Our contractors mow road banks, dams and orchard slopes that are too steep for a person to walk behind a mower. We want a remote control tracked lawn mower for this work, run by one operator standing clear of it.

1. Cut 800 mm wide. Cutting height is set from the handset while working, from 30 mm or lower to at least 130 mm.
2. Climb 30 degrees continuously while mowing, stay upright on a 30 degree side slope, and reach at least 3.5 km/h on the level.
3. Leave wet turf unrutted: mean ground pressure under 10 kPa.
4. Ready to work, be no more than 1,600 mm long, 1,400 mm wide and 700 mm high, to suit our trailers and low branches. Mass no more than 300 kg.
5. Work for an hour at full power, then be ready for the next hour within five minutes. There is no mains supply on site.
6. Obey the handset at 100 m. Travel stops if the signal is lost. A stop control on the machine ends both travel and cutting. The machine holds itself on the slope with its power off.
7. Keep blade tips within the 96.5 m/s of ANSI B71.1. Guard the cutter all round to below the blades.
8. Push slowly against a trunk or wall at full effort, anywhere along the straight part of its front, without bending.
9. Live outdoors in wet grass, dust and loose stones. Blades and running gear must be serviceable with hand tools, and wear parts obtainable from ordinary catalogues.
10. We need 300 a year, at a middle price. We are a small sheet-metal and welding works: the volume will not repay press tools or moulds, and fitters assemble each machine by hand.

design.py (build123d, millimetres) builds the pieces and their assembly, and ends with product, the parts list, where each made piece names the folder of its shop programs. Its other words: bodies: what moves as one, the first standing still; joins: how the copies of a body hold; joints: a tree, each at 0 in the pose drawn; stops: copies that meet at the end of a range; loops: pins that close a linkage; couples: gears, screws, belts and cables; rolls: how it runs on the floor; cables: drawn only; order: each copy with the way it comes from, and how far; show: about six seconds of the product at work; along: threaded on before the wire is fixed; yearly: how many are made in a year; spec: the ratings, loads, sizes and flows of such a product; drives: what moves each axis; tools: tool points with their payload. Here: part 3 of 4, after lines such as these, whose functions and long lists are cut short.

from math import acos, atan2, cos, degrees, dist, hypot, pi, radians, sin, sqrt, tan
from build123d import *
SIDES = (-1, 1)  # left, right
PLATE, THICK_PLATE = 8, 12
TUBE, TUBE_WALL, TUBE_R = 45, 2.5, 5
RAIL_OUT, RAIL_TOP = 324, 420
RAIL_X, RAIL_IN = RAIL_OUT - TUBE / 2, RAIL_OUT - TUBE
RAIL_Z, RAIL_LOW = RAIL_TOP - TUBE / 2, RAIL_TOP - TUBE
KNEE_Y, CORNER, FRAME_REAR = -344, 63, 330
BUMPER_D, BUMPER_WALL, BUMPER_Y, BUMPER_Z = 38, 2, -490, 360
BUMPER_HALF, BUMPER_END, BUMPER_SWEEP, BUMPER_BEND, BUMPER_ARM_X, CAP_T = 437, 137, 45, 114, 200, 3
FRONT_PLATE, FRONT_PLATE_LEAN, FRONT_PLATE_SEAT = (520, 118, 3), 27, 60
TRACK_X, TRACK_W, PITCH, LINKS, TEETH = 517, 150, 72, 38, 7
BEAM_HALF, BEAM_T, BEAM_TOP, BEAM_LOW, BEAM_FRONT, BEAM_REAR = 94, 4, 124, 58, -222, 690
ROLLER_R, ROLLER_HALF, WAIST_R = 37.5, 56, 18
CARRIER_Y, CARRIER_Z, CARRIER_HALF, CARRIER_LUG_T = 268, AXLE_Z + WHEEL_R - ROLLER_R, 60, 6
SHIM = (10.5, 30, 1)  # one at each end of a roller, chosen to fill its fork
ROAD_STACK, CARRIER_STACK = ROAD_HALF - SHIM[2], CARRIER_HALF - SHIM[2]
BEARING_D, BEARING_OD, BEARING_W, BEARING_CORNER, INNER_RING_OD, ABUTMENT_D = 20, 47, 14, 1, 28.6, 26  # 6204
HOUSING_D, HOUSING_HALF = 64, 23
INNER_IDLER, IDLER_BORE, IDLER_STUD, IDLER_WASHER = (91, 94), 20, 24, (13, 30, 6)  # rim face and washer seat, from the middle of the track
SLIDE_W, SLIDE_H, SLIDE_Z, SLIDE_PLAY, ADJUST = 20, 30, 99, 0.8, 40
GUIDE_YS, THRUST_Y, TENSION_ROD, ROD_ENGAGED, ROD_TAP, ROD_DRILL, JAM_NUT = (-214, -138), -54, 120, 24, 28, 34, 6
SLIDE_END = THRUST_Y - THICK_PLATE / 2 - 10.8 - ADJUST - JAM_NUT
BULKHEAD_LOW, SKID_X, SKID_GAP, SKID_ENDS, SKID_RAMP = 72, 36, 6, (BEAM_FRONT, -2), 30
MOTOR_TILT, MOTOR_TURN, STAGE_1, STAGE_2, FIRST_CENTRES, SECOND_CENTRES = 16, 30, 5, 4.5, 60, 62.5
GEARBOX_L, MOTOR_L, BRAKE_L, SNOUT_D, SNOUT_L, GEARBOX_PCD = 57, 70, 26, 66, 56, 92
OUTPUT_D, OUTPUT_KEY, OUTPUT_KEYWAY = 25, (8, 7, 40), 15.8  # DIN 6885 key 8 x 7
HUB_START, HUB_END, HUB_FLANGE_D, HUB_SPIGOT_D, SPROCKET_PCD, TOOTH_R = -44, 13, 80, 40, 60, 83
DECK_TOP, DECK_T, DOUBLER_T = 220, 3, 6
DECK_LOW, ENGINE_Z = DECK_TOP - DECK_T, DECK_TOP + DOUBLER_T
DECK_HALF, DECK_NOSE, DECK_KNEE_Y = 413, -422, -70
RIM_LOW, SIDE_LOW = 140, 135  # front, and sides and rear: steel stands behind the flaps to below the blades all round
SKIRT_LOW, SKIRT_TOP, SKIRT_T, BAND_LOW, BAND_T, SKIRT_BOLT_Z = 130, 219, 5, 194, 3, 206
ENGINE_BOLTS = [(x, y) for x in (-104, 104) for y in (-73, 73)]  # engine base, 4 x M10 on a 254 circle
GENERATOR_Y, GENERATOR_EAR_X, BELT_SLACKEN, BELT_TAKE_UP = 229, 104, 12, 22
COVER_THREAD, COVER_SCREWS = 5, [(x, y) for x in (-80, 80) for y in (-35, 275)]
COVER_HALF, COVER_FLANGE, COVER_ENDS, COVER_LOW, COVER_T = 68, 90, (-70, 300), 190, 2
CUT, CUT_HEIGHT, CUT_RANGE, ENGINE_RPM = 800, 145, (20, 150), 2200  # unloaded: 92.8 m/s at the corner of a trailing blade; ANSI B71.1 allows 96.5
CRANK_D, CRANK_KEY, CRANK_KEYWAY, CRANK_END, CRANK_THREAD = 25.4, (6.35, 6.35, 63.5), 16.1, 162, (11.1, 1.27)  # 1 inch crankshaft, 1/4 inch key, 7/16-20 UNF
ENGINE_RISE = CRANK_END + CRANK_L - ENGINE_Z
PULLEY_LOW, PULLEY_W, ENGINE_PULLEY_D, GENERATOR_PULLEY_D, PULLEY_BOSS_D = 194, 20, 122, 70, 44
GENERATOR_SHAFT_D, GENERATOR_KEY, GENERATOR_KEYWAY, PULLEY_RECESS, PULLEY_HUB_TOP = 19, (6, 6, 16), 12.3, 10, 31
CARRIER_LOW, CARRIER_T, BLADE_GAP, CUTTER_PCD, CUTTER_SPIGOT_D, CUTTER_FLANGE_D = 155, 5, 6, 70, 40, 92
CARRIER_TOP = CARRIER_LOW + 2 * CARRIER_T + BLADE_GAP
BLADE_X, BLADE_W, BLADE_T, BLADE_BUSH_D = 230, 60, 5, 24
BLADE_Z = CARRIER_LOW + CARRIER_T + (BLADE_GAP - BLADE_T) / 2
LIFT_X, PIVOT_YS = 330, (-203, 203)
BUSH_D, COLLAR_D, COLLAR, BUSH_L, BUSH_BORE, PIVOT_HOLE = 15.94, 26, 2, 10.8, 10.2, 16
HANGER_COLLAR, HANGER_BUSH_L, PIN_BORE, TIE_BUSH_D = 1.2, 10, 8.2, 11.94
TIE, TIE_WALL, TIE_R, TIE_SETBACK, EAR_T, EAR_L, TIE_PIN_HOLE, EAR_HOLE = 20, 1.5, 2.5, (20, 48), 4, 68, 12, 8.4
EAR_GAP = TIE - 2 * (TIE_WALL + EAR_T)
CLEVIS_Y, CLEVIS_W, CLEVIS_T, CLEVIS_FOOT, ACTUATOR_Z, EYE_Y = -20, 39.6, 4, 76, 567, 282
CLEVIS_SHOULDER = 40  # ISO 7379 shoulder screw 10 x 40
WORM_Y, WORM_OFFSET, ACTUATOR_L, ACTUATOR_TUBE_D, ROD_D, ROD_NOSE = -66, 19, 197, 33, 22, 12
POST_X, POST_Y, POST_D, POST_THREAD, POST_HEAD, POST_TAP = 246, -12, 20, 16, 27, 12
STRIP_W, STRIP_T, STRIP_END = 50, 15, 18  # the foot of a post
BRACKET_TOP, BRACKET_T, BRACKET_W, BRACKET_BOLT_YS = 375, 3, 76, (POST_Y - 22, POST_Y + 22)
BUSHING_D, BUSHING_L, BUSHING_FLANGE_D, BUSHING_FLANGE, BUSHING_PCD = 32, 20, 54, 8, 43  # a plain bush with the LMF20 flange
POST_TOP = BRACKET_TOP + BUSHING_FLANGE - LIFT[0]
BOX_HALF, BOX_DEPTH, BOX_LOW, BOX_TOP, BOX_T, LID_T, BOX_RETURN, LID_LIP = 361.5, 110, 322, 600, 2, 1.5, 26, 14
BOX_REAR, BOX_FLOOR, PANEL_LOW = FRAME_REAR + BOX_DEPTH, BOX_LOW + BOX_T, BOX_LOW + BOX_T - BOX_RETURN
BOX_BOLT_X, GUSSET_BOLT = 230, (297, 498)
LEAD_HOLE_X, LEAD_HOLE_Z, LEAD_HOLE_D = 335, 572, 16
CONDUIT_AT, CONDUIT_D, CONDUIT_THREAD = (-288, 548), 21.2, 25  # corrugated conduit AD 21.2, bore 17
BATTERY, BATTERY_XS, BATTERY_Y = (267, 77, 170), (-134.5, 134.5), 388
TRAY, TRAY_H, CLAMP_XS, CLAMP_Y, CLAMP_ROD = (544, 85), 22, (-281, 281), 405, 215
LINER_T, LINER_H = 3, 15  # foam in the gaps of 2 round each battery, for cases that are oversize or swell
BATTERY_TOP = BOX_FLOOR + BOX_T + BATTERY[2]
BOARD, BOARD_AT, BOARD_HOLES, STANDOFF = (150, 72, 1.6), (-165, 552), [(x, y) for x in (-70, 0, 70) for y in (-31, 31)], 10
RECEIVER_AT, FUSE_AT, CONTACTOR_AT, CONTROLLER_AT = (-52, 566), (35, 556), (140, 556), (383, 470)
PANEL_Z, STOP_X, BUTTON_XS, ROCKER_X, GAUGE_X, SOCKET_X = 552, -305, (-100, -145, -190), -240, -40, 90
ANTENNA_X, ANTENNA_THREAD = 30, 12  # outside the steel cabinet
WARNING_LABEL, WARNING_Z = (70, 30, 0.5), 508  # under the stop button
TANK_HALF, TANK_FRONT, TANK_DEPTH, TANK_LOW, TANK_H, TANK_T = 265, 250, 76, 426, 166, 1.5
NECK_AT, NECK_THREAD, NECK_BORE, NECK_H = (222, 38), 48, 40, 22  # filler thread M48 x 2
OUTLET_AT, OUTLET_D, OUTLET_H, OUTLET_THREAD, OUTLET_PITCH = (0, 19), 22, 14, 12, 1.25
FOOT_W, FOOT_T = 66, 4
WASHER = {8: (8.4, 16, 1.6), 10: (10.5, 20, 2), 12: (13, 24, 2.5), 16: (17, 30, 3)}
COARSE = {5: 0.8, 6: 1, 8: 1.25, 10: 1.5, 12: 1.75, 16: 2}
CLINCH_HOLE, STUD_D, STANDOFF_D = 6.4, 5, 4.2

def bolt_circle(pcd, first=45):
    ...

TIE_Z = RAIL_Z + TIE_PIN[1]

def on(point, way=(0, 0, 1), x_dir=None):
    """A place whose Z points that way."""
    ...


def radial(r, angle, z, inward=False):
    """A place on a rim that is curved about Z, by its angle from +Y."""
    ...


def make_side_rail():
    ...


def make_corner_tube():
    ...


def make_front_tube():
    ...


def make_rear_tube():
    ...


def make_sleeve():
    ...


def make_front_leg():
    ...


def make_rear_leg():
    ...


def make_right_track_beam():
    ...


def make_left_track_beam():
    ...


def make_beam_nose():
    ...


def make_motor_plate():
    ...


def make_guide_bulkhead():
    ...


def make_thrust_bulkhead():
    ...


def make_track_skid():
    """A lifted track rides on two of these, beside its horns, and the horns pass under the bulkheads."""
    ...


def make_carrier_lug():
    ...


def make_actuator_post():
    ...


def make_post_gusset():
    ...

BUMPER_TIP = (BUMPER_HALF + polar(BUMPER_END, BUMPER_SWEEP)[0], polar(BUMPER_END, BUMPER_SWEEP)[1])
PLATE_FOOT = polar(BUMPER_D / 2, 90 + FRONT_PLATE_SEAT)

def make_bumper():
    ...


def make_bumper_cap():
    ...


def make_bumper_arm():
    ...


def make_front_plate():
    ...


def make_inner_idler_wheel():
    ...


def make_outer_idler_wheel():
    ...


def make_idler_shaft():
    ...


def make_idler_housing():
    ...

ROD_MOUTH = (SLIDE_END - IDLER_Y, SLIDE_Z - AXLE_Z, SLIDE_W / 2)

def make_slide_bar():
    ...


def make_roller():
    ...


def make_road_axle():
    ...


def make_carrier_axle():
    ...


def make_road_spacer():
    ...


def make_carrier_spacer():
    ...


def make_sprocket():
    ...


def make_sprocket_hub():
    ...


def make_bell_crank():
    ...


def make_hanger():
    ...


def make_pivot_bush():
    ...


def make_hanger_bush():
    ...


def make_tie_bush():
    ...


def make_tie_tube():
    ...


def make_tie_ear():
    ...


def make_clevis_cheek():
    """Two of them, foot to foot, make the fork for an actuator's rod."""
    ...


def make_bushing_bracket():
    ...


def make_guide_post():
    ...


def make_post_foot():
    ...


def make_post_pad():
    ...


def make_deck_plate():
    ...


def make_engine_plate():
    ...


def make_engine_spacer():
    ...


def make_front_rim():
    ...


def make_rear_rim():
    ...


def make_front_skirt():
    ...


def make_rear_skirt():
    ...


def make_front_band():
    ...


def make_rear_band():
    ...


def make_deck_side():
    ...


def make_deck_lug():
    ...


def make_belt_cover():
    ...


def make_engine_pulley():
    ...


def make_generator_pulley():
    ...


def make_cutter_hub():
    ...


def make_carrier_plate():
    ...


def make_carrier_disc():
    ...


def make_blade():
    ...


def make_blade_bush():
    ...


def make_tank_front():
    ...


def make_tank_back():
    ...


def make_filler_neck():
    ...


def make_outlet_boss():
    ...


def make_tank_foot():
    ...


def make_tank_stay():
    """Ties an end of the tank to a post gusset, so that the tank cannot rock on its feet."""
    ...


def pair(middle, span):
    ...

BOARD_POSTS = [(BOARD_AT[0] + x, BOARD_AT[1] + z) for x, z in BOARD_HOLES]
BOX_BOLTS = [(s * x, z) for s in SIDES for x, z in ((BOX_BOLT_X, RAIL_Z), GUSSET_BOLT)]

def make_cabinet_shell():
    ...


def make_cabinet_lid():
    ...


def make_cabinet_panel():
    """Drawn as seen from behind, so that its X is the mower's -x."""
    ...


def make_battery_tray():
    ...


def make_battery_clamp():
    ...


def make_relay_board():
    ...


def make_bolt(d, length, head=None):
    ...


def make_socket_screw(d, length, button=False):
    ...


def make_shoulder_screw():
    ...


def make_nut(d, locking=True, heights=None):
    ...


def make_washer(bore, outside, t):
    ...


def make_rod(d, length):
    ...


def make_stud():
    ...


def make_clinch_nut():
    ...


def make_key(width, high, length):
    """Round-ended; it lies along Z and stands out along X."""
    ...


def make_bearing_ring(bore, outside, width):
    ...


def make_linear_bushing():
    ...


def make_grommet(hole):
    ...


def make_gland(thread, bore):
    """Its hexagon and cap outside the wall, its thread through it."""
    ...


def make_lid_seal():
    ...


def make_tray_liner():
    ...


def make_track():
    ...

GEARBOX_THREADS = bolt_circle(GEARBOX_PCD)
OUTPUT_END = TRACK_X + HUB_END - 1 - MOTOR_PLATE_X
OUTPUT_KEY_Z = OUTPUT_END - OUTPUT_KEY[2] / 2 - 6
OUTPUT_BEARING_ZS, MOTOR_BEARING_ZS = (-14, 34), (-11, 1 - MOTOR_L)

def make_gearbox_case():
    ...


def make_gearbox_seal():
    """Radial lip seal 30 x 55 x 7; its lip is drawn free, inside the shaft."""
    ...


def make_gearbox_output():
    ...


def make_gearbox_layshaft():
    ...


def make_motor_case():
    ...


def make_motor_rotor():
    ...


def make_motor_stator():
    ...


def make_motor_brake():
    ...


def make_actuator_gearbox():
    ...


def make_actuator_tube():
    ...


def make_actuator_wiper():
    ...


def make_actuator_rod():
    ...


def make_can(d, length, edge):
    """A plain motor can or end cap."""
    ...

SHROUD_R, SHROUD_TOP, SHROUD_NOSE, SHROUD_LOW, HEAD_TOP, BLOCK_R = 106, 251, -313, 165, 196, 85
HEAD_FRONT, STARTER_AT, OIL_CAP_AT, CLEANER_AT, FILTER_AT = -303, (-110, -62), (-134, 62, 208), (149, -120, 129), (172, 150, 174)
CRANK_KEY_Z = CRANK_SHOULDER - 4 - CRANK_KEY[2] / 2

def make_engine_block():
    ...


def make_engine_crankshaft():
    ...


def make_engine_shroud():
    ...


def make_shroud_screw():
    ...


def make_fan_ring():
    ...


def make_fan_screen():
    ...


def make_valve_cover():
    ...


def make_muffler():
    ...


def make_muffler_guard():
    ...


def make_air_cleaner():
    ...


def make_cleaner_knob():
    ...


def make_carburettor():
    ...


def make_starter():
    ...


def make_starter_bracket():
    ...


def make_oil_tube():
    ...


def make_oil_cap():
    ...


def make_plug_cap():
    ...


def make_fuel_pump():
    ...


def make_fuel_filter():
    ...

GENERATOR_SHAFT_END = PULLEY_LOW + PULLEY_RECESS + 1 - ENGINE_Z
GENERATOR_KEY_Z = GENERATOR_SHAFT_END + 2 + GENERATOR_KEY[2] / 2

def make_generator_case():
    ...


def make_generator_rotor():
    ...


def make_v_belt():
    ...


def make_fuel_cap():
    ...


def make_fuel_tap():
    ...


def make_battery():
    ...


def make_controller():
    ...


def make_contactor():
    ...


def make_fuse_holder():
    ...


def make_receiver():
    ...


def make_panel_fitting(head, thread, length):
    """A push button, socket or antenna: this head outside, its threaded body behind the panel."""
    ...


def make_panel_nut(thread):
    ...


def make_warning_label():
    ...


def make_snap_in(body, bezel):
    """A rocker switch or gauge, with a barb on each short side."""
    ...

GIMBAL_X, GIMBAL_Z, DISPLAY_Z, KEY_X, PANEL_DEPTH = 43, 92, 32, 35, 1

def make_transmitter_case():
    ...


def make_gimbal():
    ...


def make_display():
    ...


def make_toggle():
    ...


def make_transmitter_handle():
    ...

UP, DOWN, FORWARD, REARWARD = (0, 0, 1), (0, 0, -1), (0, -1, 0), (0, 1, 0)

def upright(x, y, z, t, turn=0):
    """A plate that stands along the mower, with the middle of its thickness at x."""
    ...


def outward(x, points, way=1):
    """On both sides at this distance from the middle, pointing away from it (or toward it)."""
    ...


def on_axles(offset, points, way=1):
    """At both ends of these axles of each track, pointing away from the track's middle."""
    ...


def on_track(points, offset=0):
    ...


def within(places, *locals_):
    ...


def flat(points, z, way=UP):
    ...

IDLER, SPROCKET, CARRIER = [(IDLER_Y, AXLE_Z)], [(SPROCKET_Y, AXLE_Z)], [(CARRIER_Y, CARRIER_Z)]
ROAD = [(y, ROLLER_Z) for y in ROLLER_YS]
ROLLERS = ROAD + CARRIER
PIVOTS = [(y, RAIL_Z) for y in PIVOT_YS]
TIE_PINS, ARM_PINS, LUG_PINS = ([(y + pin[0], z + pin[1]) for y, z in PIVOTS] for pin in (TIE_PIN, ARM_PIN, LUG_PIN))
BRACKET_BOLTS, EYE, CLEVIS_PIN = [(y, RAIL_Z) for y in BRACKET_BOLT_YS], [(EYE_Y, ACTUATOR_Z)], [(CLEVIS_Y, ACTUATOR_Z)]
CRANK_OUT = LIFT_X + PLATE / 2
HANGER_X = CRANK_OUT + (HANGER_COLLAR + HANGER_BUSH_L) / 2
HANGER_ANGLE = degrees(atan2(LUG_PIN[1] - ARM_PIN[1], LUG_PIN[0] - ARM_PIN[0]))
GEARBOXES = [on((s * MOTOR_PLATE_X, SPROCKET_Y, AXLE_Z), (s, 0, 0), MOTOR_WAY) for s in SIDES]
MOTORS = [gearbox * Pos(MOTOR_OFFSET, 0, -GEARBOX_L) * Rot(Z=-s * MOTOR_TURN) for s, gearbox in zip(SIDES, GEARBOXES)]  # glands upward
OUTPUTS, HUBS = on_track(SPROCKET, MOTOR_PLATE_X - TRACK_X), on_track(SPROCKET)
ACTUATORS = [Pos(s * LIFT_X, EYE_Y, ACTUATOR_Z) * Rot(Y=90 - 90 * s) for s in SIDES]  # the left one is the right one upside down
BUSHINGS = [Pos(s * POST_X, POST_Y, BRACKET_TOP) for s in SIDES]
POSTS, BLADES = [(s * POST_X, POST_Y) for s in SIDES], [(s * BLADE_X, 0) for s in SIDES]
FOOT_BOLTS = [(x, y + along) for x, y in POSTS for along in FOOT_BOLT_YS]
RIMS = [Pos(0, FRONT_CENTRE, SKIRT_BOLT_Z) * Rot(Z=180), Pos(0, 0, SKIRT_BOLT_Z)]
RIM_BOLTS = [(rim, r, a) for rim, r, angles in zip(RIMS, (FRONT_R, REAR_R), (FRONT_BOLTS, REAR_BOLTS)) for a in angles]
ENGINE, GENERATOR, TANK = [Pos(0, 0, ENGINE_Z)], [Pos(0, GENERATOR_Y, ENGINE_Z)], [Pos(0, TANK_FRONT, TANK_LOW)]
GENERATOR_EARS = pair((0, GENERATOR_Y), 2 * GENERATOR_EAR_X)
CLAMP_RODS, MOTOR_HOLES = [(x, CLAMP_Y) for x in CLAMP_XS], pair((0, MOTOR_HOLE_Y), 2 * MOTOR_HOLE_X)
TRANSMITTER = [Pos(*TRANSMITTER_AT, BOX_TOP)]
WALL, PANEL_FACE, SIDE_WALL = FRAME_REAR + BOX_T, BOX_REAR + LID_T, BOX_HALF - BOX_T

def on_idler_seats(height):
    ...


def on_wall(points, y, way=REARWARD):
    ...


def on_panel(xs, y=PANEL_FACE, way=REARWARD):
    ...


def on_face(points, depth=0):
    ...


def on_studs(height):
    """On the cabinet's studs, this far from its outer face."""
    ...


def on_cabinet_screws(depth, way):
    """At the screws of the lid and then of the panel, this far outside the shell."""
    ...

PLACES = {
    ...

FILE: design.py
    "Thrust bulkhead": [on((s * TRACK_X, THRUST_Y + THICK_PLATE / 2, SLIDE_Z), FORWARD) for s in SIDES],
    "Track skid": [upright(s * TRACK_X + e * SKID_X, 0, BULKHEAD_LOW, THICK_PLATE) for s in SIDES for e in SIDES],
    "Carrier lug": [upright(s * TRACK_X + e * (CARRIER_HALF + CARRIER_LUG_T / 2), *CARRIER[0], CARRIER_LUG_T) for s in SIDES for e in SIDES],
    "Actuator post": [upright(s * (RAIL_OUT - THICK_PLATE / 2), *EYE[0], THICK_PLATE) for s in SIDES],
    "Post gusset": [on((s * GUSSET_BOLT[0], FRAME_REAR + (s - 1) * PLATE / 2, GUSSET_BOLT[1]), (0, -s, 0), (s, 0, 0)) for s in SIDES],
    "Bumper": [Pos(0, BUMPER_Y, BUMPER_Z)],
    "Bumper arm": [upright(s * BUMPER_ARM_X, BUMPER_Y, BUMPER_Z, PLATE) for s in SIDES],
    "Front plate": [Pos(0, BUMPER_Y + PLATE_FOOT[0], BUMPER_Z + PLATE_FOOT[1]) * Rot(X=90 - FRONT_PLATE_LEAN)],
    "Bumper cap": [on((s * BUMPER_TIP[0], BUMPER_Y + BUMPER_TIP[1], BUMPER_Z), (s, 1, 0), UP) for s in SIDES],
    "Track": [Pos(s * TRACK_X, *IDLER[0]) for s in SIDES],
    "Inner idler wheel": outward(TRACK_X, IDLER, -1),
    "Outer idler wheel": outward(TRACK_X, IDLER),
    "Idler shaft": on_track(IDLER),
    "Idler housing": on_track(IDLER),
    "Slide bar": [upright(s * TRACK_X, *IDLER[0], SLIDE_W) for s in SIDES],
    "Idler inner ring": on_axles(HOUSING_HALF - BEARING_W, IDLER),
    "Idler outer ring": on_axles(HOUSING_HALF - BEARING_W, IDLER),
    "Idler washer": on_idler_seats(0),
    "Idler nut": on_idler_seats(IDLER_WASHER[2]),
    "Tension rod": [on((s * TRACK_X, SLIDE_END - ROD_ENGAGED + TENSION_ROD, SLIDE_Z), REARWARD) for s in SIDES],
    "Jam nut": [on((s * TRACK_X, SLIDE_END, SLIDE_Z), REARWARD, UP) for s in SIDES],
    "Adjusting nut": [on((s * TRACK_X, THRUST_Y - THICK_PLATE / 2, SLIDE_Z), FORWARD, UP) for s in SIDES],
    "Lock nut": [on((s * TRACK_X, THRUST_Y + THICK_PLATE / 2, SLIDE_Z), REARWARD, UP) for s in SIDES],
    "Roller": on_track(ROLLERS),
    "Road axle": on_track(ROAD),
    "Carrier axle": on_track(CARRIER),
    "Roller inner ring": on_axles(ROLLER_HALF - BEARING_W, ROLLERS),
    "Roller outer ring": on_axles(ROLLER_HALF - BEARING_W, ROLLERS),
    "Road spacer": on_axles(ROLLER_HALF, ROAD),
    "Carrier spacer": on_axles(ROLLER_HALF, CARRIER),
    "Road shim": on_axles(ROAD_STACK, ROAD),
    "Carrier shim": on_axles(CARRIER_STACK, CARRIER),
    "Road axle screw": on_axles(BEAM_HALF, ROAD),
    "Carrier axle screw": on_axles(CARRIER_HALF + CARRIER_LUG_T, CARRIER),
    "Gearbox case": GEARBOXES,
    "Gearbox output": OUTPUTS,
    "Gearbox layshaft": within(GEARBOXES, Pos(SECOND_CENTRES, 0, 0)),
    "Gearbox bearing": within(GEARBOXES, *[Pos(0, 0, z) for z in OUTPUT_BEARING_ZS]),
    "Gearbox seal": within(GEARBOXES, Pos(0, 0, SNOUT_L - 7)),
    "Motor case": MOTORS,
    "Motor stator": MOTORS,
    "Motor rotor": MOTORS,
    "Motor bearing": within(MOTORS, *[Pos(0, 0, z) for z in MOTOR_BEARING_ZS]),
    "Motor brake": within(MOTORS, Pos(0, 0, -MOTOR_L)),
    "Gearbox bolt": within(GEARBOXES, *flat(GEARBOX_THREADS, THICK_PLATE)),
    "Sprocket key": within(OUTPUTS, Pos(OUTPUT_D / 2 - 4, 0, OUTPUT_KEY_Z)),
    "Sprocket hub": HUBS,
    "Sprocket": within(HUBS, Pos(0, 0, -THICK_PLATE / 2)),
    "Sprocket bolt": within(HUBS, *flat(bolt_circle(SPROCKET_PCD), THICK_PLATE / 2)),
    "Hub washer": within(HUBS, Pos(0, 0, HUB_END)),
    "Hub bolt": within(HUBS, Pos(0, 0, HUB_END + 4)),
    "Bell crank": [upright(s * LIFT_X, *p, PLATE) for s in SIDES for p in PIVOTS],
    "Hanger": [upright(s * HANGER_X, *p, PLATE, HANGER_ANGLE) for s in SIDES for p in ARM_PINS],
    "Crank bush": outward(RAIL_OUT, PIVOTS),
    "Arm bush": outward(CRANK_OUT, ARM_PINS),
    "Lug bush": outward(CRANK_OUT, LUG_PINS),
    "Eye bush": outward(RAIL_OUT, EYE),
    "Crank washer": outward(RAIL_OUT + BUSH_L, PIVOTS),
    "Arm washer": outward(CRANK_OUT + HANGER_BUSH_L, ARM_PINS),
    "Lug washer": outward(CRANK_OUT + HANGER_BUSH_L, LUG_PINS),
    "Eye washer": outward(RAIL_OUT + BUSH_L, EYE),
    "Crank bolt": outward(RAIL_OUT + BUSH_L + 2, PIVOTS),
    "Rail washer": outward(RAIL_IN, PIVOTS, -1),
    "Crank nut": outward(RAIL_IN - 2.5, PIVOTS, -1),
    "Arm bolt": outward(CRANK_OUT + HANGER_BUSH_L + 2, ARM_PINS),
    "Lug bolt": outward(CRANK_OUT + HANGER_BUSH_L + 2, LUG_PINS),
    "Lug nut washer": outward(CRANK_OUT - PLATE, LUG_PINS, -1),
    "Lug nut": outward(CRANK_OUT - PLATE - WASHER[8][2], LUG_PINS, -1),
    "Eye bolt": outward(RAIL_OUT + BUSH_L + 2, EYE),
    "Eye nut": outward(RAIL_OUT - THICK_PLATE, EYE, -1),
    "Tie tube": [on((s * LIFT_X, *TIE_PINS[0]), UP, REARWARD) for s in SIDES],
    "Tie ear": [upright(s * LIFT_X + e * (TIE / 2 - TIE_WALL - EAR_T / 2), *p, EAR_T, turn) for s in SIDES for p,
                turn in zip(TIE_PINS, (0, 180)) for e in SIDES],
    "Tie bush": outward(LIFT_X - EAR_GAP / 2, TIE_PINS),
    "Tie bolt": outward(LIFT_X + TIE / 2 - TIE_WALL, TIE_PINS),
    "Tie nut": outward(LIFT_X - TIE / 2 + TIE_WALL, TIE_PINS, -1),
    "Clevis cheek": [Pos(s * LIFT_X, CLEVIS_Y, TIE_Z + TIE / 2) * Rot(Z=turn) for s in SIDES for turn in (0, 180)],
    "Clevis bolt": outward(LIFT_X + CLEVIS_W / 2, CLEVIS_PIN),
    "Clevis nut": outward(LIFT_X + CLEVIS_W / 2 - CLEVIS_SHOULDER, CLEVIS_PIN, -1),
    "Actuator gearbox": ACTUATORS,
    "Actuator tube": ACTUATORS,
    "Actuator wiper": ACTUATORS,
    "Actuator motor": within(ACTUATORS, on((-30, WORM_Y, WORM_OFFSET), (-1, 0, 0))),
    "Actuator end cap": within(ACTUATORS, on((-104, WORM_Y, WORM_OFFSET), (-1, 0, 0))),
    "Actuator rod": within(ACTUATORS, Pos(0, CLEVIS_Y - EYE_Y, 0)),
    "Actuator rod cap": within(ACTUATORS, on((0, CLEVIS_Y - EYE_Y - ROD_NOSE, 0), FORWARD)),
    "Bushing bracket": [place * Rot(Z=90 - 90 * s) for s, place in zip(SIDES, BUSHINGS)],
    "Bracket bolt": outward(RAIL_OUT, BRACKET_BOLTS),
    "Bracket nut": outward(RAIL_IN - BRACKET_T, BRACKET_BOLTS, -1),
    "Linear bushing": BUSHINGS,
    "Bushing screw": within(BUSHINGS, *flat(bolt_circle(BUSHING_PCD), BUSHING_FLANGE - 5)),
    "Bushing nut": within(BUSHINGS, *[on((x, y, -BRACKET_T), DOWN, (-y, x, 0)) for x, y in bolt_circle(BUSHING_PCD)]),
    "Guide post": flat(POSTS, ENGINE_Z),
    "Post foot": flat(POSTS, ENGINE_Z),
    "Foot bolt": flat(FOOT_BOLTS, ENGINE_Z + STRIP_T),
    "Foot nut": flat(FOOT_BOLTS, DECK_LOW - PLATE, DOWN),
    "Post pad": flat(POSTS, DECK_LOW - PLATE),
    "Post bolt": flat(POSTS, DECK_LOW - PLATE, DOWN),
    "Post washer": flat(POSTS, POST_TOP),
    "Post nut": flat(POSTS, POST_TOP + WASHER[POST_THREAD][2]),
    "Deck plate": [Pos(0, 0, DECK_LOW)],
    "Engine plate": [Pos(0, 0, DECK_TOP)],
    "Front rim": RIMS[:1], "Front skirt": RIMS[:1], "Front band": RIMS[:1],
    "Rear rim": RIMS[1:], "Rear skirt": RIMS[1:], "Rear band": RIMS[1:],
    "Deck side": [Pos(s * DECK_HALF, DECK_KNEE_Y, (DECK_LOW + SIDE_LOW) / 2) * Rot(Y=90 - 90 * s) for s in SIDES],
    "Deck lug": [upright(s * LIFT_X, *p, PLATE) for s in SIDES for p in LUG_PINS],
    "Skirt screw": [rim * radial(r + SKIRT_T + BAND_T, a, 0) for rim, r, a in RIM_BOLTS],
    "Skirt nut": [rim * radial(r - DECK_T - 0.02, a, 0, True) for rim, r, a in RIM_BOLTS],
    **{part: ENGINE for part in ("Engine block", "Engine crankshaft", "Engine shroud", "Muffler", "Muffler guard", "Carburettor", "Starter",
                                 "Starter bracket", "Oil tube", "Fuel pump")},
    "Fan ring": within(ENGINE, Pos(0, 0, SHROUD_TOP + 5)),
    "Fan screen": within(ENGINE, Pos(0, 0, SHROUD_TOP + 5)),
    "Shroud screw": within(ENGINE, on((0, SHROUD_NOSE, 209), FORWARD)),
    "Valve cover": within(ENGINE, Pos(27, HEAD_FRONT, 138)),
    "Air cleaner": within(ENGINE, Pos(CLEANER_AT)),
    "Cleaner knob": within(ENGINE, Pos(CLEANER_AT) * Pos(0, -8, 86), Pos(CLEANER_AT) * Pos(0, 54, 86)),
    "Oil cap": within(ENGINE, Pos(OIL_CAP_AT)),
    "Plug cap": within(ENGINE, Pos(-37, HEAD_FRONT - 22, 138)),
    "Fuel filter": within(ENGINE, on(FILTER_AT, REARWARD)),
    "Engine spacer": flat(ENGINE_BOLTS, ENGINE_Z),
    "Engine bolt": flat(ENGINE_BOLTS, DECK_LOW, DOWN),
    "Generator case": GENERATOR, "Generator rotor": GENERATOR,
    "Generator bolt": flat(GENERATOR_EARS, ENGINE_Z + 12),
    "Generator washer": flat(GENERATOR_EARS, DECK_LOW, DOWN),
    "Generator nut": flat(GENERATOR_EARS, DECK_LOW - WASHER[10][2], DOWN),
    "Generator key": within(GENERATOR, Pos(GENERATOR_SHAFT_D / 2 - 3.5, 0, GENERATOR_KEY_Z)),
    "Generator pulley": [Pos(0, GENERATOR_Y, PULLEY_LOW)],
    "Pulley washer": flat([(0, GENERATOR_Y)], PULLEY_LOW + PULLEY_RECESS, DOWN),
    "Pulley bolt": flat([(0, GENERATOR_Y)], PULLEY_LOW + PULLEY_RECESS - 4, DOWN),
    "Engine pulley": [Pos(0, 0, PULLEY_LOW)],
    "V belt": [Pos(0, 0, PULLEY_LOW + PULLEY_W / 2)],
    "Belt cover": [Pos(0, 0, COVER_LOW)],
    "Cover screw": flat(COVER_SCREWS, DECK_LOW - COVER_T, DOWN),
    "Crankshaft key": within(ENGINE, Pos(CRANK_D / 2 - CRANK_KEY[1] / 2, 0, CRANK_KEY_Z)),
    "Cutter hub": [Pos(0, 0, CARRIER_TOP)],
    "Cutter washer": flat([(0, 0)], CARRIER_LOW + CARRIER_T, DOWN),
    "Cutter bolt": flat([(0, 0)], CARRIER_LOW + CARRIER_T - 4, DOWN),
    "Carrier plate": [Pos(0, 0, CARRIER_TOP - CARRIER_T), Pos(0, 0, CARRIER_LOW)],
    "Carrier disc": [Pos(0, 0, CARRIER_LOW + CARRIER_T)],
    "Carrier bolt": flat(bolt_circle(CUTTER_PCD), CARRIER_LOW, DOWN),
    "Blade": [Pos(s * BLADE_X, 0, BLADE_Z) * Rot(Z=90 - 90 * s) for s in SIDES],
    "Blade bush": flat(BLADES, CARRIER_LOW + CARRIER_T),
    "Blade bolt": flat(BLADES, CARRIER_LOW, DOWN),
    "Blade nut": flat(BLADES, CARRIER_TOP),
    "Tank front": TANK, "Tank back": TANK,
    "Filler neck": within(TANK, Pos(*NECK_AT, TANK_H)),
    "Fuel cap": within(TANK, Pos(*NECK_AT, TANK_H + NECK_H)),
    "Outlet boss": within(TANK, on((*OUTLET_AT, 0), DOWN)),
    "Fuel tap": within(TANK, on((*OUTLET_AT, -OUTLET_H), DOWN, REARWARD)),
    "Tank foot": [Pos(s * BOX_BOLT_X, FRAME_REAR - TUBE, RAIL_Z) for s in SIDES],
    "Tank stay": [Pos(s * GUSSET_BOLT[0], FRAME_REAR - PLATE, GUSSET_BOLT[1]) * Rot(Y=90 - 90 * s) for s in SIDES],
    "Cabinet shell": [Pos(0, FRAME_REAR, 0)],
    "Cabinet lid": [Pos(0, FRAME_REAR, BOX_TOP)],
    "Lid seal": [Pos(0, FRAME_REAR, BOX_TOP - LID_T)],
    "Cabinet panel": [on((0, BOX_REAR, 0), REARWARD, (-1, 0, 0))],

    "Cabinet bolt": on_wall(BOX_BOLTS[::2], WALL),
    "Gusset bolt": on_wall(BOX_BOLTS[1::2], WALL),
    "Cabinet nut": on_wall(BOX_BOLTS[::2], FRAME_REAR - TUBE - FOOT_T, FORWARD) + on_wall(BOX_BOLTS[1::2], FRAME_REAR - PLATE - FOOT_T, FORWARD),
    "Clinch nut": on_cabinet_screws(-BOX_T, -1),
    "Cabinet screw": on_cabinet_screws(LID_T, 1),
    "Clinch stud": on_studs(0),
    "Stud nut": on_studs(BOX_T + 3),
    "Standoff": on_wall(BOARD_POSTS, FRAME_REAR),
    "Relay board": [on((BOARD_AT[0], FRAME_REAR + STANDOFF, BOARD_AT[1]), REARWARD, (-1, 0, 0))],
    "Board screw": on_wall(BOARD_POSTS, FRAME_REAR + STANDOFF + BOARD[2]),
    "Lead grommet": on_wall(pair((0, LEAD_HOLE_Z), 2 * LEAD_HOLE_X), FRAME_REAR),
    "Motor gland": flat(MOTOR_HOLES, BOX_LOW, DOWN),
    "Gland nut": within(flat(MOTOR_HOLES, BOX_FLOOR), Rot(Z=90)),
    "Conduit gland": on_wall([CONDUIT_AT], FRAME_REAR, FORWARD),
    "Conduit nut": on_wall([CONDUIT_AT], WALL),
    "Battery tray": [Pos(sum(BATTERY_XS) / 2, BATTERY_Y, BOX_FLOOR)],
    "Tray liner": [Pos(sum(BATTERY_XS) / 2, BATTERY_Y, BOX_FLOOR + TRAY_H - LINER_H)],
    "Battery": flat([(x, BATTERY_Y) for x in BATTERY_XS], BOX_FLOOR + BOX_T),
    "Battery clamp": [Pos(0, CLAMP_Y, BATTERY_TOP + TIE / 2)],
    "Clamp rod": flat(CLAMP_RODS, (BATTERY_TOP + TIE + BOX_LOW + CLAMP_ROD) / 2),
    "Clamp nut": flat(CLAMP_RODS, BOX_LOW, DOWN) + flat(CLAMP_RODS, BATTERY_TOP + TIE),
    "Motor controller": [on((SIDE_WALL, *CONTROLLER_AT), (-1, 0, 0))],
    "Contactor": on_wall([CONTACTOR_AT], WALL),
    "Fuse holder": on_wall([FUSE_AT], WALL),
    "Receiver": on_wall([RECEIVER_AT], WALL),
    "Stop button": on_panel([STOP_X]),
    "Push button": on_panel(BUTTON_XS),
    "Charging socket": on_panel([SOCKET_X]),
    "Button nut": on_panel([STOP_X, *BUTTON_XS, SOCKET_X], BOX_REAR, FORWARD),
    "Antenna": on_panel([ANTENNA_X]),
    "Antenna nut": on_panel([ANTENNA_X], BOX_REAR, FORWARD),
    "Main switch": on_panel([ROCKER_X]),
    "Battery gauge": on_panel([GAUGE_X]),
    "Warning label": on_wall([(STOP_X, WARNING_Z)], PANEL_FACE),
    "Transmitter case": TRANSMITTER, "Transmitter handle": TRANSMITTER,
    "Transmitter gimbal": on_face(pair((0, GIMBAL_Z), 2 * GIMBAL_X), 2),
    "Transmitter display": on_face([(0, DISPLAY_Z)], 2),
    "Transmitter knob": on_face(pair((0, 127), 20)),
    "Transmitter key": on_face([(s * KEY_X, DISPLAY_Z + z) for s in SIDES for z in (-10, 0, 10)], PANEL_DEPTH),
    "Transmitter toggle": on_face(pair((0, 123), 96), PANEL_DEPTH) + within(TRANSMITTER, *[on((s * 60, 0, 131.05), (s * 14, 0, 46)) for s in SIDES]),
}


def copies(piece, shape):
    return [place * shape for place in PLACES[piece]]


if __name__ == "__main__":
    assembly = Compound(children=[
        *copies("Side rail", make_side_rail()),  # Side rail
        *copies("Corner tube", make_corner_tube()),  # Corner tube
        *copies("Front tube", make_front_tube()),  # Front tube
        *copies("Rear tube", make_rear_tube()),  # Rear tube
        *copies("Sleeve", make_sleeve()),  # Sleeve
        *copies("Front leg", make_front_leg()),  # Front leg
        *copies("Rear leg", make_rear_leg()),  # Rear leg
        *copies("Left track beam", make_left_track_beam()),  # Left track beam
        *copies("Right track beam", make_right_track_beam()),  # Right track beam
        *copies("Beam nose", make_beam_nose()),  # Beam nose
        *copies("Motor plate", make_motor_plate()),  # Motor plate
        *copies("Guide bulkhead", make_guide_bulkhead()),  # Guide bulkhead
        *copies("Thrust bulkhead", make_thrust_bulkhead()),  # Thrust bulkhead
        *copies("Track skid", make_track_skid()),  # Track skid
        *copies("Carrier lug", make_carrier_lug()),  # Carrier lug
        *copies("Actuator post", make_actuator_post()),  # Actuator post
        *copies("Post gusset", make_post_gusset()),  # Post gusset
        *copies("Bumper", make_bumper()),  # Bumper
        *copies("Bumper arm", make_bumper_arm()),  # Bumper arm
        *copies("Front plate", make_front_plate()),  # Front plate
        *copies("Bumper cap", make_bumper_cap()),  # Bumper cap
        *copies("Track", make_track()),  # Track
        *copies("Inner idler wheel", make_inner_idler_wheel()),  # Inner idler wheel
        *copies("Outer idler wheel", make_outer_idler_wheel()),  # Outer idler wheel
        *copies("Idler shaft", make_idler_shaft()),  # Idler shaft
        *copies("Idler housing", make_idler_housing()),  # Idler housing
        *copies("Slide bar", make_slide_bar()),  # Slide bar
        *copies("Idler inner ring", make_bearing_ring(BEARING_D, INNER_RING_OD, BEARING_W)),  # Idler inner ring
        *copies("Idler outer ring", make_bearing_ring(INNER_RING_OD + 0.2, BEARING_OD, BEARING_W)),  # Idler outer ring
        *copies("Idler washer", make_washer(*IDLER_WASHER)),  # Idler washer
        *copies("Idler nut", make_nut(12)),  # Idler nut
        *copies("Tension rod", make_rod(12, TENSION_ROD)),  # Tension rod
        *copies("Jam nut", make_nut(12, locking=False, heights=(JAM_NUT, JAM_NUT))),  # Jam nut
        *copies("Adjusting nut", make_nut(12, locking=False)),  # Adjusting nut
        *copies("Lock nut", make_nut(12, locking=False)),  # Lock nut
        *copies("Roller", make_roller()),  # Roller
        *copies("Road axle", make_road_axle()),  # Road axle
        *copies("Carrier axle", make_carrier_axle()),  # Carrier axle
        *copies("Roller inner ring", make_bearing_ring(BEARING_D, INNER_RING_OD, BEARING_W)),  # Roller inner ring
        *copies("Roller outer ring", make_bearing_ring(INNER_RING_OD + 0.2, BEARING_OD, BEARING_W)),  # Roller outer ring
        *copies("Road spacer", make_road_spacer()),  # Road spacer
        *copies("Carrier spacer", make_carrier_spacer()),  # Carrier spacer
        *copies("Road shim", make_washer(*SHIM)),  # Road shim
        *copies("Carrier shim", make_washer(*SHIM)),  # Carrier shim
        *copies("Road axle screw", make_socket_screw(10, 25, button=True)),  # Road axle screw
        *copies("Carrier axle screw", make_socket_screw(10, 25, button=True)),  # Carrier axle screw
        *copies("Gearbox case", make_gearbox_case()),  # Gearbox case
        *copies("Gearbox output", make_gearbox_output()),  # Gearbox output
        *copies("Gearbox layshaft", make_gearbox_layshaft()),  # Gearbox layshaft
        *copies("Gearbox bearing", make_washer(30, 55, 13)),  # Gearbox bearing
        *copies("Gearbox seal", make_gearbox_seal()),  # Gearbox seal
        *copies("Motor case", make_motor_case()),  # Motor case
        *copies("Motor stator", make_motor_stator()),  # Motor stator
        *copies("Motor rotor", make_motor_rotor()),  # Motor rotor
        *copies("Motor bearing", make_washer(15, 35, 11)),  # Motor bearing
        *copies("Motor brake", make_motor_brake()),  # Motor brake
        *copies("Gearbox bolt", make_bolt(10, 25)),  # Gearbox bolt
        *copies("Sprocket key", make_key(*OUTPUT_KEY)),  # Sprocket key
        *copies("Sprocket hub", make_sprocket_hub()),  # Sprocket hub
        *copies("Sprocket", make_sprocket()),  # Sprocket
        *copies("Sprocket bolt", make_bolt(8, 25)),  # Sprocket bolt
        *copies("Hub washer", make_washer(10.5, 36, 4)),  # Hub washer
        *copies("Hub bolt", make_bolt(10, 25)),  # Hub bolt
        *copies("Bell crank", make_bell_crank()),  # Bell crank
        *copies("Hanger", make_hanger()),  # Hanger
        *copies("Crank bush", make_pivot_bush()),  # Crank bush
        *copies("Arm bush", make_hanger_bush()),  # Arm bush
        *copies("Lug bush", make_hanger_bush()),  # Lug bush
        *copies("Eye bush", make_pivot_bush()),  # Eye bush
        *copies("Crank washer", make_washer(*WASHER[10])),  # Crank washer
        *copies("Arm washer", make_washer(8.4, 24, 2)),  # Arm washer
        *copies("Lug washer", make_washer(8.4, 24, 2)),  # Lug washer
        *copies("Eye washer", make_washer(*WASHER[10])),  # Eye washer
        *copies("Crank bolt", make_bolt(10, 75)),  # Crank bolt
        *copies("Rail washer", make_washer(10.5, 30, 2.5)),  # Rail washer
        *copies("Crank nut", make_nut(10)),  # Crank nut
        *copies("Arm bolt", make_bolt(8, 20)),  # Arm bolt
        *copies("Lug bolt", make_bolt(8, 35)),  # Lug bolt
        *copies("Lug nut washer", make_washer(*WASHER[8])),  # Lug nut washer
        *copies("Lug nut", make_nut(8)),  # Lug nut
        *copies("Eye bolt", make_bolt(10, 40)),  # Eye bolt
        *copies("Eye nut", make_nut(10)),  # Eye nut
        *copies("Tie tube", make_tie_tube()),  # Tie tube
        *copies("Tie ear", make_tie_ear()),  # Tie ear
        *copies("Tie bush", make_tie_bush()),  # Tie bush
        *copies("Tie bolt", make_bolt(8, 30)),  # Tie bolt
        *copies("Tie nut", make_nut(8)),  # Tie nut
        *copies("Clevis cheek", make_clevis_cheek()),  # Clevis cheek
        *copies("Clevis bolt", make_shoulder_screw()),  # Clevis bolt
        *copies("Clevis nut", make_nut(8)),  # Clevis nut
        *copies("Actuator gearbox", make_actuator_gearbox()),  # Actuator gearbox
        *copies("Actuator tube", make_actuator_tube()),  # Actuator tube
        *copies("Actuator wiper", make_actuator_wiper()),  # Actuator wiper
        *copies("Actuator motor", make_can(56, 74, 1)),  # Actuator motor
        *copies("Actuator end cap", make_can(57, 5, 2)),  # Actuator end cap
        *copies("Actuator rod", make_actuator_rod()),  # Actuator rod
        *copies("Actuator rod cap", make_can(ROD_D, 2.5, 1.5)),  # Actuator rod cap
        *copies("Bushing bracket", make_bushing_bracket()),  # Bushing bracket
        *copies("Bracket bolt", make_bolt(10, 65)),  # Bracket bolt
        *copies("Bracket nut", make_nut(10)),  # Bracket nut
        *copies("Linear bushing", make_linear_bushing()),  # Linear bushing
        *copies("Bushing screw", make_socket_screw(5, 16)),  # Bushing screw
        *copies("Bushing nut", make_nut(5)),  # Bushing nut
        *copies("Guide post", make_guide_post()),  # Guide post
        *copies("Post foot", make_post_foot()),  # Post foot
        *copies("Foot bolt", make_bolt(10, 50)),  # Foot bolt
        *copies("Foot nut", make_nut(10)),  # Foot nut
        *copies("Post pad", make_post_pad()),  # Post pad
        *copies("Post bolt", make_bolt(12, 35)),  # Post bolt
        *copies("Post washer", make_washer(*WASHER[16])),  # Post washer
        *copies("Post nut", make_nut(16)),  # Post nut
        *copies("Deck plate", make_deck_plate()),  # Deck plate
        *copies("Engine plate", make_engine_plate()),  # Engine plate
        *copies("Front rim", make_front_rim()),  # Front rim
        *copies("Front skirt", make_front_skirt()),  # Front skirt
        *copies("Front band", make_front_band()),  # Front band
        *copies("Rear rim", make_rear_rim()),  # Rear rim
        *copies("Rear skirt", make_rear_skirt()),  # Rear skirt
        *copies("Rear band", make_rear_band()),  # Rear band
        *copies("Deck side", make_deck_side()),  # Deck side
        *copies("Deck lug", make_deck_lug()),  # Deck lug
        *copies("Skirt screw", make_socket_screw(6, 20)),  # Skirt screw
        *copies("Skirt nut", make_nut(6)),  # Skirt nut
        *copies("Engine block", make_engine_block()),  # Engine block
        *copies("Engine crankshaft", make_engine_crankshaft()),  # Engine crankshaft
        *copies("Engine shroud", make_engine_shroud()),  # Engine shroud
        *copies("Muffler", make_muffler()),  # Muffler
        *copies("Muffler guard", make_muffler_guard()),  # Muffler guard
        *copies("Carburettor", make_carburettor()),  # Carburettor
        *copies("Starter", make_starter()),  # Starter
        *copies("Starter bracket", make_starter_bracket()),  # Starter bracket
        *copies("Oil tube", make_oil_tube()),  # Oil tube
        *copies("Fuel pump", make_fuel_pump()),  # Fuel pump
        *copies("Fan ring", make_fan_ring()),  # Fan ring
        *copies("Fan screen", make_fan_screen()),  # Fan screen
        *copies("Shroud screw", make_shroud_screw()),  # Shroud screw
        *copies("Valve cover", make_valve_cover()),  # Valve cover
        *copies("Air cleaner", make_air_cleaner()),  # Air cleaner
        *copies("Cleaner knob", make_cleaner_knob()),  # Cleaner knob
        *copies("Oil cap", make_oil_cap()),  # Oil cap
        *copies("Plug cap", make_plug_cap()),  # Plug cap
        *copies("Fuel filter", make_fuel_filter()),  # Fuel filter
        *copies("Engine spacer", make_engine_spacer()),  # Engine spacer
        *copies("Engine bolt", make_bolt(10, 45)),  # Engine bolt
        *copies("Generator case", make_generator_case()),  # Generator case
        *copies("Generator rotor", make_generator_rotor()),  # Generator rotor
        *copies("Generator bolt", make_bolt(10, 40)),  # Generator bolt
        *copies("Generator washer", make_washer(*WASHER[10])),  # Generator washer
        *copies("Generator nut", make_nut(10)),  # Generator nut
        *copies("Generator key", make_key(*GENERATOR_KEY)),  # Generator key
        *copies("Generator pulley", make_generator_pulley()),  # Generator pulley
        *copies("Pulley washer", make_washer(8.4, 28, 4)),  # Pulley washer
        *copies("Pulley bolt", make_bolt(8, 20)),  # Pulley bolt
        *copies("Engine pulley", make_engine_pulley()),  # Engine pulley
        *copies("V belt", make_v_belt()),  # V belt
        *copies("Belt cover", make_belt_cover()),  # Belt cover
        *copies("Cover screw", make_bolt(5, 10)),  # Cover screw
        *copies("Crankshaft key", make_key(*CRANK_KEY)),  # Crankshaft key
        *copies("Cutter hub", make_cutter_hub()),  # Cutter hub
        *copies("Cutter washer", make_washer(11.5, 36, 4)),  # Cutter washer
        *copies("Cutter bolt", make_bolt(CRANK_THREAD[0], 32, head=(15.9, 7))),  # Cutter bolt
        *copies("Carrier plate", make_carrier_plate()),  # Carrier plate
        *copies("Carrier disc", make_carrier_disc()),  # Carrier disc
        *copies("Carrier bolt", make_bolt(8, 25)),  # Carrier bolt
        *copies("Blade", make_blade()),  # Blade
        *copies("Blade bush", make_blade_bush()),  # Blade bush
        *copies("Blade bolt", make_bolt(12, 30)),  # Blade bolt
        *copies("Blade nut", make_nut(12, heights=(9.5, 12))),  # Blade nut
        *copies("Tank front", make_tank_front()),  # Tank front
        *copies("Tank back", make_tank_back()),  # Tank back
        *copies("Filler neck", make_filler_neck()),  # Filler neck
        *copies("Fuel cap", make_fuel_cap()),  # Fuel cap
        *copies("Outlet boss", make_outlet_boss()),  # Outlet boss
        *copies("Fuel tap", make_fuel_tap()),  # Fuel tap
        *copies("Tank foot", make_tank_foot()),  # Tank foot
        *copies("Tank stay", make_tank_stay()),  # Tank stay
        *copies("Cabinet shell", make_cabinet_shell()),  # Cabinet shell
        *copies("Cabinet lid", make_cabinet_lid()),  # Cabinet lid
        *copies("Lid seal", make_lid_seal()),  # Lid seal
        *copies("Cabinet panel", make_cabinet_panel()),  # Cabinet panel
        *copies("Cabinet bolt", make_bolt(10, 65)),  # Cabinet bolt
        *copies("Gusset bolt", make_bolt(10, 30)),  # Gusset bolt
        *copies("Cabinet nut", make_nut(10)),  # Cabinet nut
        *copies("Clinch nut", make_clinch_nut()),  # Clinch nut
        *copies("Cabinet screw", make_socket_screw(5, 10, button=True)),  # Cabinet screw
        *copies("Clinch stud", make_stud()),  # Clinch stud
        *copies("Stud nut", make_nut(5)),  # Stud nut
        *copies("Standoff", make_washer(3, STANDOFF_D, STANDOFF)),  # Standoff
        *copies("Relay board", make_relay_board()),  # Relay board
        *copies("Board screw", make_socket_screw(3, 8)),  # Board screw
        *copies("Lead grommet", make_grommet(LEAD_HOLE_D)),  # Lead grommet
        *copies("Motor gland", make_gland(20, 12.4)),  # Motor gland
        *copies("Gland nut", make_panel_nut(20)),  # Gland nut
        *copies("Conduit gland", make_gland(CONDUIT_THREAD, CONDUIT_D + 0.2)),  # Conduit gland
        *copies("Conduit nut", make_panel_nut(CONDUIT_THREAD)),  # Conduit nut
        *copies("Battery tray", make_battery_tray()),  # Battery tray
        *copies("Tray liner", make_tray_liner()),  # Tray liner
        *copies("Battery", make_battery()),  # Battery
        *copies("Battery clamp", make_battery_clamp()),  # Battery clamp
        *copies("Clamp rod", make_rod(6, CLAMP_ROD)),  # Clamp rod
        *copies("Clamp nut", make_nut(6)),  # Clamp nut
        *copies("Motor controller", make_controller()),  # Motor controller
        *copies("Contactor", make_contactor()),  # Contactor
        *copies("Fuse holder", make_fuse_holder()),  # Fuse holder
        *copies("Receiver", make_receiver()),  # Receiver
        *copies("Stop button", make_panel_fitting([(15, 0), (15, 8), (10, 8), (10, 16), (20, 16), (20, 27, 6)], 22, 38)),  # Stop button
        *copies("Push button", make_panel_fitting([(12.5, 0), (12.5, 2.5), (8, 2.5), (8, 4)], 22, 28)),  # Push button
        *copies("Charging socket", make_panel_fitting([(14, 0), (14, 3), (12, 3), (12, 12, 2)], 22, 24)),  # Charging socket
        *copies("Button nut", make_panel_nut(22)),  # Button nut
        *copies("Antenna", make_panel_fitting([(18, 0), (18, 20, 5)], ANTENNA_THREAD, 14)),  # Antenna
        *copies("Antenna nut", make_panel_nut(ANTENNA_THREAD)),  # Antenna nut
        *copies("Main switch", make_snap_in((19, 12.7, 17), (21, 15, 4))),  # Main switch
        *copies("Battery gauge", make_snap_in((48.3, 26.3, 20), (53, 31, 3))),  # Battery gauge
        *copies("Warning label", make_warning_label()),  # Warning label
        *copies("Transmitter case", make_transmitter_case()),  # Transmitter case
        *copies("Transmitter handle", make_transmitter_handle()),  # Transmitter handle
        *copies("Transmitter gimbal", make_gimbal()),  # Transmitter gimbal
        *copies("Transmitter display", make_display()),  # Transmitter display
        *copies("Transmitter knob", make_can(10, 10, 1)),  # Transmitter knob
        *copies("Transmitter key", make_can(8, 2, 1)),  # Transmitter key
        *copies("Transmitter toggle", make_toggle()),  # Transmitter toggle
    ])


# The product

STEEL, SHEET, C45 = "structural steel S355", "steel DC01", "steel C45"
BLACK, ZINC, YELLOW_ZINC = "#17181a paint", "zinc steel", "#b9a05a zinc steel"
GEARMOTOR = "brushless motor 24 V 1 kW 3000 rpm with 22.5:1 spur gearbox, Hall sensors and spring brake with hand release"
ACTUATOR = "linear actuator 24 V 60 W, 3000 N, 7 mm/s, 100 stroke, self-locking worm and lead screw, adjustable limit switches"
PETROL_ENGINE = f"single-cylinder vertical-shaft petrol engine 452 cc 9 kW, shaft 25.4 x 80, governed at {ENGINE_RPM} rpm, with automatic choke and 24 V starter motor"
ALTERNATOR = "permanent-magnet generator 28 V 2.5 kW with its own fan, rectifier and regulator"
SEALED_BEARING = "sealed ball bearing 6204-2RS C3, 20 x 47 x 14"
SHIM_WASHER = "shim washer 10.5 x 30 x 1, or 0.5 or 1.5 thick to suit"
RADIO = "2.4 GHz twin-stick radio transmitter with its own cells"


def made(folder, material=STEEL, finish=BLACK, **more):
    return {"folder": folder, "material": material, "finish": finish, **more}


def standard(name):
    return {"bought": name, "finish": ZINC}


def bought(name, finish, material, grams, *threads):
    return {"bought": name, "finish": finish, "material": material, "grams": grams, **({"threads": threads} if threads else {})}


def thread(d, pitch, start, end, male=False):
    return {"male": male, "d": d, "pitch": pitch, "from": start, "to": end}


PIECES = {
    "Side rail": made("side_rail"),
    "Corner tube": made("corner_tube"),
    "Front tube": made("front_tube"),
    "Rear tube": made("rear_tube"),
    "Sleeve": made("sleeve"),
    "Front leg": made("front_leg"),
    "Rear leg": made("rear_leg"),
    "Left track beam": made("left_track_beam"),
    "Right track beam": made("right_track_beam"),
    "Beam nose": made("beam_nose"),
    "Motor plate": made("motor_plate"),
    "Guide bulkhead": made("guide_bulkhead"),
    "Thrust bulkhead": made("thrust_bulkhead"),
    "Track skid": made("track_skid"),
    "Carrier lug": made("carrier_lug"),
    "Actuator post": made("actuator_post"),
    "Post gusset": made("post_gusset"),
    "Bumper": made("bumper"),
    "Bumper arm": made("bumper_arm"),
    "Front plate": made("front_plate", STEEL, "#a9abaa paint"),
    "Bumper cap": made("bumper_cap"),
    "Track": bought("rubber track 150 x 72 x 38 with steel links and cords", "#3c3d3f rubber", "rubber NR", 19000),
    "Inner idler wheel": made("inner_idler_wheel", "cast iron", YELLOW_ZINC),
    "Outer idler wheel": made("outer_idler_wheel", "cast iron", YELLOW_ZINC),
    "Idler shaft": made("idler_shaft", C45, ZINC),
    "Idler housing": made("idler_housing"),
    "Slide bar": made("slide_bar", STEEL, BLACK, threads=[thread(12, COARSE[12], ROD_MOUTH, (ROD_MOUTH[0] - ROD_TAP, *ROD_MOUTH[1:]))]),
    "Idler inner ring": bought(SEALED_BEARING, "steel", "steel", 32),
    "Idler outer ring": bought(SEALED_BEARING, "steel", "steel", 74),
    "Idler washer": bought("heavy washer DIN 7349 M12", ZINC, "steel", 27),
    "Idler nut": standard("ISO7040 M12"),
    "Tension rod": standard("ROD M12x120"),
    "Jam nut": standard("ISO4035 M12"),
    "Adjusting nut": standard("ISO4032 M12"),
    "Lock nut": standard("ISO4032 M12"),
    "Roller": made("roller", C45, YELLOW_ZINC),
    "Road axle": made("road_axle", C45, ZINC),
    "Carrier axle": made("carrier_axle", C45, ZINC),
    "Roller inner ring": bought(SEALED_BEARING, "steel", "steel", 32),
    "Roller outer ring": bought(SEALED_BEARING, "steel", "steel", 74),
    "Road spacer": made("road_spacer", STEEL, ZINC),
    "Carrier spacer": made("carrier_spacer", STEEL, ZINC),
    "Road shim": bought(SHIM_WASHER, ZINC, "steel", 5),
    "Carrier shim": bought(SHIM_WASHER, ZINC, "steel", 5),
    "Road axle screw": standard("ISO7380 M10x25"),
    "Carrier axle screw": standard("ISO7380 M10x25"),
    "Gearbox case": bought(GEARMOTOR, BLACK, "aluminium", 2450, *[thread(10, 1.5, (x, y, 0), (x, y, -14.5)) for x, y in GEARBOX_THREADS]),
    "Gearbox output": bought(GEARMOTOR, "steel", "steel", 1500, thread(10, 1.5, (0, 0, OUTPUT_END), (0, 0, OUTPUT_END - 26))),
    "Gearbox layshaft": bought(GEARMOTOR, "steel", "steel", 900),
    "Gearbox bearing": bought(GEARMOTOR, "steel", "steel", 115),
    "Gearbox seal": bought(GEARMOTOR, "black rubber", "rubber NBR", 12),
    "Motor case": bought(GEARMOTOR, BLACK, "aluminium", 1300),
    "Motor stator": bought(GEARMOTOR, "copper", "steel", 2100),
    "Motor rotor": bought(GEARMOTOR, "steel", "steel", 1450),
    "Motor bearing": bought(GEARMOTOR, "steel", "steel", 45),
    "Motor brake": bought(GEARMOTOR, "blackened steel", "steel", 1000),
    "Gearbox bolt": standard("ISO4017 M10x25"),
    "Sprocket key": bought("parallel key DIN 6885 A 8 x 7 x 40", "steel", "steel", 17),
    "Sprocket hub": made("sprocket_hub", C45, ZINC),
    "Sprocket": made("sprocket", "alloy steel 42CrMo4", "blackened steel"),
    "Sprocket bolt": standard("ISO4017 M8x25"),
    "Hub washer": bought("shaft end washer 10.5 x 36 x 4", ZINC, "steel", 29),
    "Hub bolt": standard("ISO4017 M10x25"),
    "Bell crank": made("bell_crank"),
    "Hanger": made("hanger"),
    "Crank bush": made("pivot_bush", "phosphor bronze", "bronze"),
    "Arm bush": made("hanger_bush", "phosphor bronze", "bronze"),
    "Lug bush": made("hanger_bush", "phosphor bronze", "bronze"),
    "Eye bush": made("pivot_bush", "phosphor bronze", "bronze"),
    "Crank washer": standard("ISO7089 M10"),
    "Arm washer": bought("large washer ISO 7093 M8", ZINC, "steel", 6),
    "Lug washer": bought("large washer ISO 7093 M8", ZINC, "steel", 6),
    "Eye washer": standard("ISO7089 M10"),
    "Crank bolt": standard("ISO4017 M10x75"),
    "Rail washer": bought("large washer ISO 7093 M10", ZINC, "steel", 12),
    "Crank nut": standard("ISO7040 M10"),
    "Arm bolt": standard("ISO4017 M8x20"),
    "Lug bolt": standard("ISO4017 M8x35"),
    "Lug nut washer": standard("ISO7089 M8"),
    "Lug nut": standard("ISO7040 M8"),
    "Eye bolt": standard("ISO4017 M10x40"),
    "Eye nut": standard("ISO7040 M10"),
    "Tie tube": made("tie_tube"),
    "Tie ear": made("tie_ear"),
    "Tie bush": made("tie_bush", "phosphor bronze", "bronze"),
    "Tie bolt": standard("ISO4017 M8x30"),
    "Tie nut": standard("ISO7040 M8"),
    "Clevis cheek": made("clevis_cheek"),
    "Clevis bolt": bought("shoulder screw ISO 7379 10 x 40, M8", ZINC, "steel", 38,
                          thread(8, COARSE[8], (0, 0, -CLEVIS_SHOULDER), (0, 0, -CLEVIS_SHOULDER - 13), male=True)),
    "Clevis nut": standard("ISO7040 M8"),
    "Actuator gearbox": bought(ACTUATOR, "#3a3c3e paint", "aluminium", 450),
    "Actuator tube": bought(ACTUATOR, "aluminium", "aluminium", 200),
    "Actuator wiper": bought(ACTUATOR, "black plastic", "PA6", 10),
    "Actuator motor": bought(ACTUATOR, "#2c2c2e paint", "steel", 750),
    "Actuator end cap": bought(ACTUATOR, "aluminium", "aluminium", 35),
    "Actuator rod": bought(ACTUATOR, "stainless steel", "stainless steel", 400),
    "Actuator rod cap": bought(ACTUATOR, "black plastic", "PA6", 1),
    "Bushing bracket": made("bushing_bracket"),
    "Bracket bolt": standard("ISO4017 M10x65"),
    "Bracket nut": standard("ISO7040 M10"),
    "Linear bushing": bought("flanged oil-free bronze bush with graphite plugs, 20 x 32 x 20, flange 54", "bronze", "bronze", 160),
    "Bushing screw": standard("ISO4762 M5x16"),
    "Bushing nut": standard("ISO7040 M5"),
    "Guide post": made("guide_post", "hardened shaft steel", "chrome"),
    "Post foot": made("post_foot"),
    "Foot bolt": standard("ISO4017 M10x50"),
    "Foot nut": standard("ISO7040 M10"),
    "Post pad": made("post_pad"),
    "Post bolt": standard("ISO4017 M12x35"),
    "Post washer": standard("ISO7089 M16"),
    "Post nut": standard("ISO7040 M16"),
    "Deck plate": made("deck_plate"),
    "Engine plate": made("engine_plate"),
    "Front rim": made("front_rim"),
    "Front skirt": made("front_skirt", "rubber NR", "#3a3b3a rubber"),
    "Front band": made("front_band"),
    "Rear rim": made("rear_rim"),
    "Rear skirt": made("rear_skirt", "rubber NR", "#3a3b3a rubber"),
    "Rear band": made("rear_band"),
    "Deck side": made("deck_side"),
    "Deck lug": made("deck_lug"),
    "Skirt screw": standard("ISO4762 M6x20"),
    "Skirt nut": standard("ISO7040 M6"),
    "Engine block": bought(PETROL_ENGINE, "aluminium", "aluminium", 13500,
                           *[thread(10, 1.5, (x, y, ENGINE_RISE), (x, y, ENGINE_RISE + 24)) for x, y in ENGINE_BOLTS]),
    "Engine crankshaft": bought(PETROL_ENGINE, "blackened steel", "steel", 11000,
                                thread(*CRANK_THREAD, (0, 0, CRANK_END - ENGINE_Z), (0, 0, CRANK_END - ENGINE_Z + 32))),
    "Engine shroud": bought(PETROL_ENGINE, "#38393b plastic", "PP-GF30", 750),
    "Muffler": bought(PETROL_ENGINE, "#2e2e30 paint", "steel", 1500),
    "Muffler guard": bought(PETROL_ENGINE, BLACK, "steel", 135),
    "Carburettor": bought(PETROL_ENGINE, "aluminium", "aluminium", 420),
    "Starter": bought(PETROL_ENGINE, BLACK, "steel", 1900),
    "Starter bracket": bought(PETROL_ENGINE, "aluminium", "aluminium", 200),
    "Oil tube": bought(PETROL_ENGINE, "black plastic", "PA6-GF30", 70),
    "Fuel pump": bought(PETROL_ENGINE, ZINC, "zinc", 160),
    "Fan ring": bought(PETROL_ENGINE, "#c8323c plastic", "PP", 25),
    "Fan screen": bought(PETROL_ENGINE, "black plastic", "PP-GF30", 50),
    "Shroud screw": bought(PETROL_ENGINE, ZINC, "steel", 6),
    "Valve cover": bought(PETROL_ENGINE, ZINC, "steel", 250),
    "Air cleaner": bought(PETROL_ENGINE, "#2f3032 plastic", "PP", 520),
    "Cleaner knob": bought(PETROL_ENGINE, "black plastic", "PA6", 12),
    "Oil cap": bought(PETROL_ENGINE, "#f2c318 plastic", "PA6", 25),
    "Plug cap": bought(PETROL_ENGINE, "#77736c plastic", "bakelite", 30),
    "Fuel filter": bought(PETROL_ENGINE, "white plastic", "PA6", 15),
    "Engine spacer": made("engine_spacer", STEEL, ZINC),
    "Engine bolt": standard("ISO4017 M10x45"),
    "Generator case": bought(ALTERNATOR, BLACK, "aluminium", 4700),
    "Generator rotor": bought(ALTERNATOR, "steel", "steel", 3000, thread(8, 1.25, (0, 0, GENERATOR_SHAFT_END), (0, 0, GENERATOR_SHAFT_END + 20))),
    "Generator bolt": standard("ISO4017 M10x40"),
    "Generator washer": standard("ISO7089 M10"),
    "Generator nut": standard("ISO7040 M10"),
    "Generator key": bought("parallel key DIN 6885 A 6 x 6 x 16", "steel", "steel", 4),
    "Generator pulley": made("generator_pulley", C45, ZINC),
    "Pulley washer": bought("shaft end washer 8.4 x 28 x 4", ZINC, "steel", 17),
    "Pulley bolt": standard("ISO4017 M8x20"),
    "Engine pulley": made("engine_pulley", C45, ZINC),
    "V belt": bought("cogged narrow V-belt XPZ 750, 9.7 x 8", "black rubber", "rubber CR", 50),
    "Belt cover": made("belt_cover"),
    "Cover screw": standard("ISO4017 M5x10"),
    "Crankshaft key": bought("parallel key 1/4 x 1/4 x 2 1/2 inch", "steel", "steel", 19),
    "Cutter hub": made("cutter_hub", C45, ZINC),
    "Cutter washer": bought("blade washer 11.5 x 36 x 4", ZINC, "steel", 29),
    "Cutter bolt": bought("hexagon bolt 7/16-20 UNF x 1 1/4, grade 8", ZINC, "steel", 36, thread(*CRANK_THREAD, (0, 0, 0), (0, 0, -32), male=True)),
    "Carrier plate": made("carrier_plate", "wear steel 450 HB", BLACK),
    "Carrier disc": made("carrier_disc"),
    "Carrier bolt": standard("ISO4017 M8x25"),
    "Blade": made("blade", "alloy steel 42CrMo4", "blackened steel"),
    "Blade bush": made("blade_bush", C45, "blackened steel"),
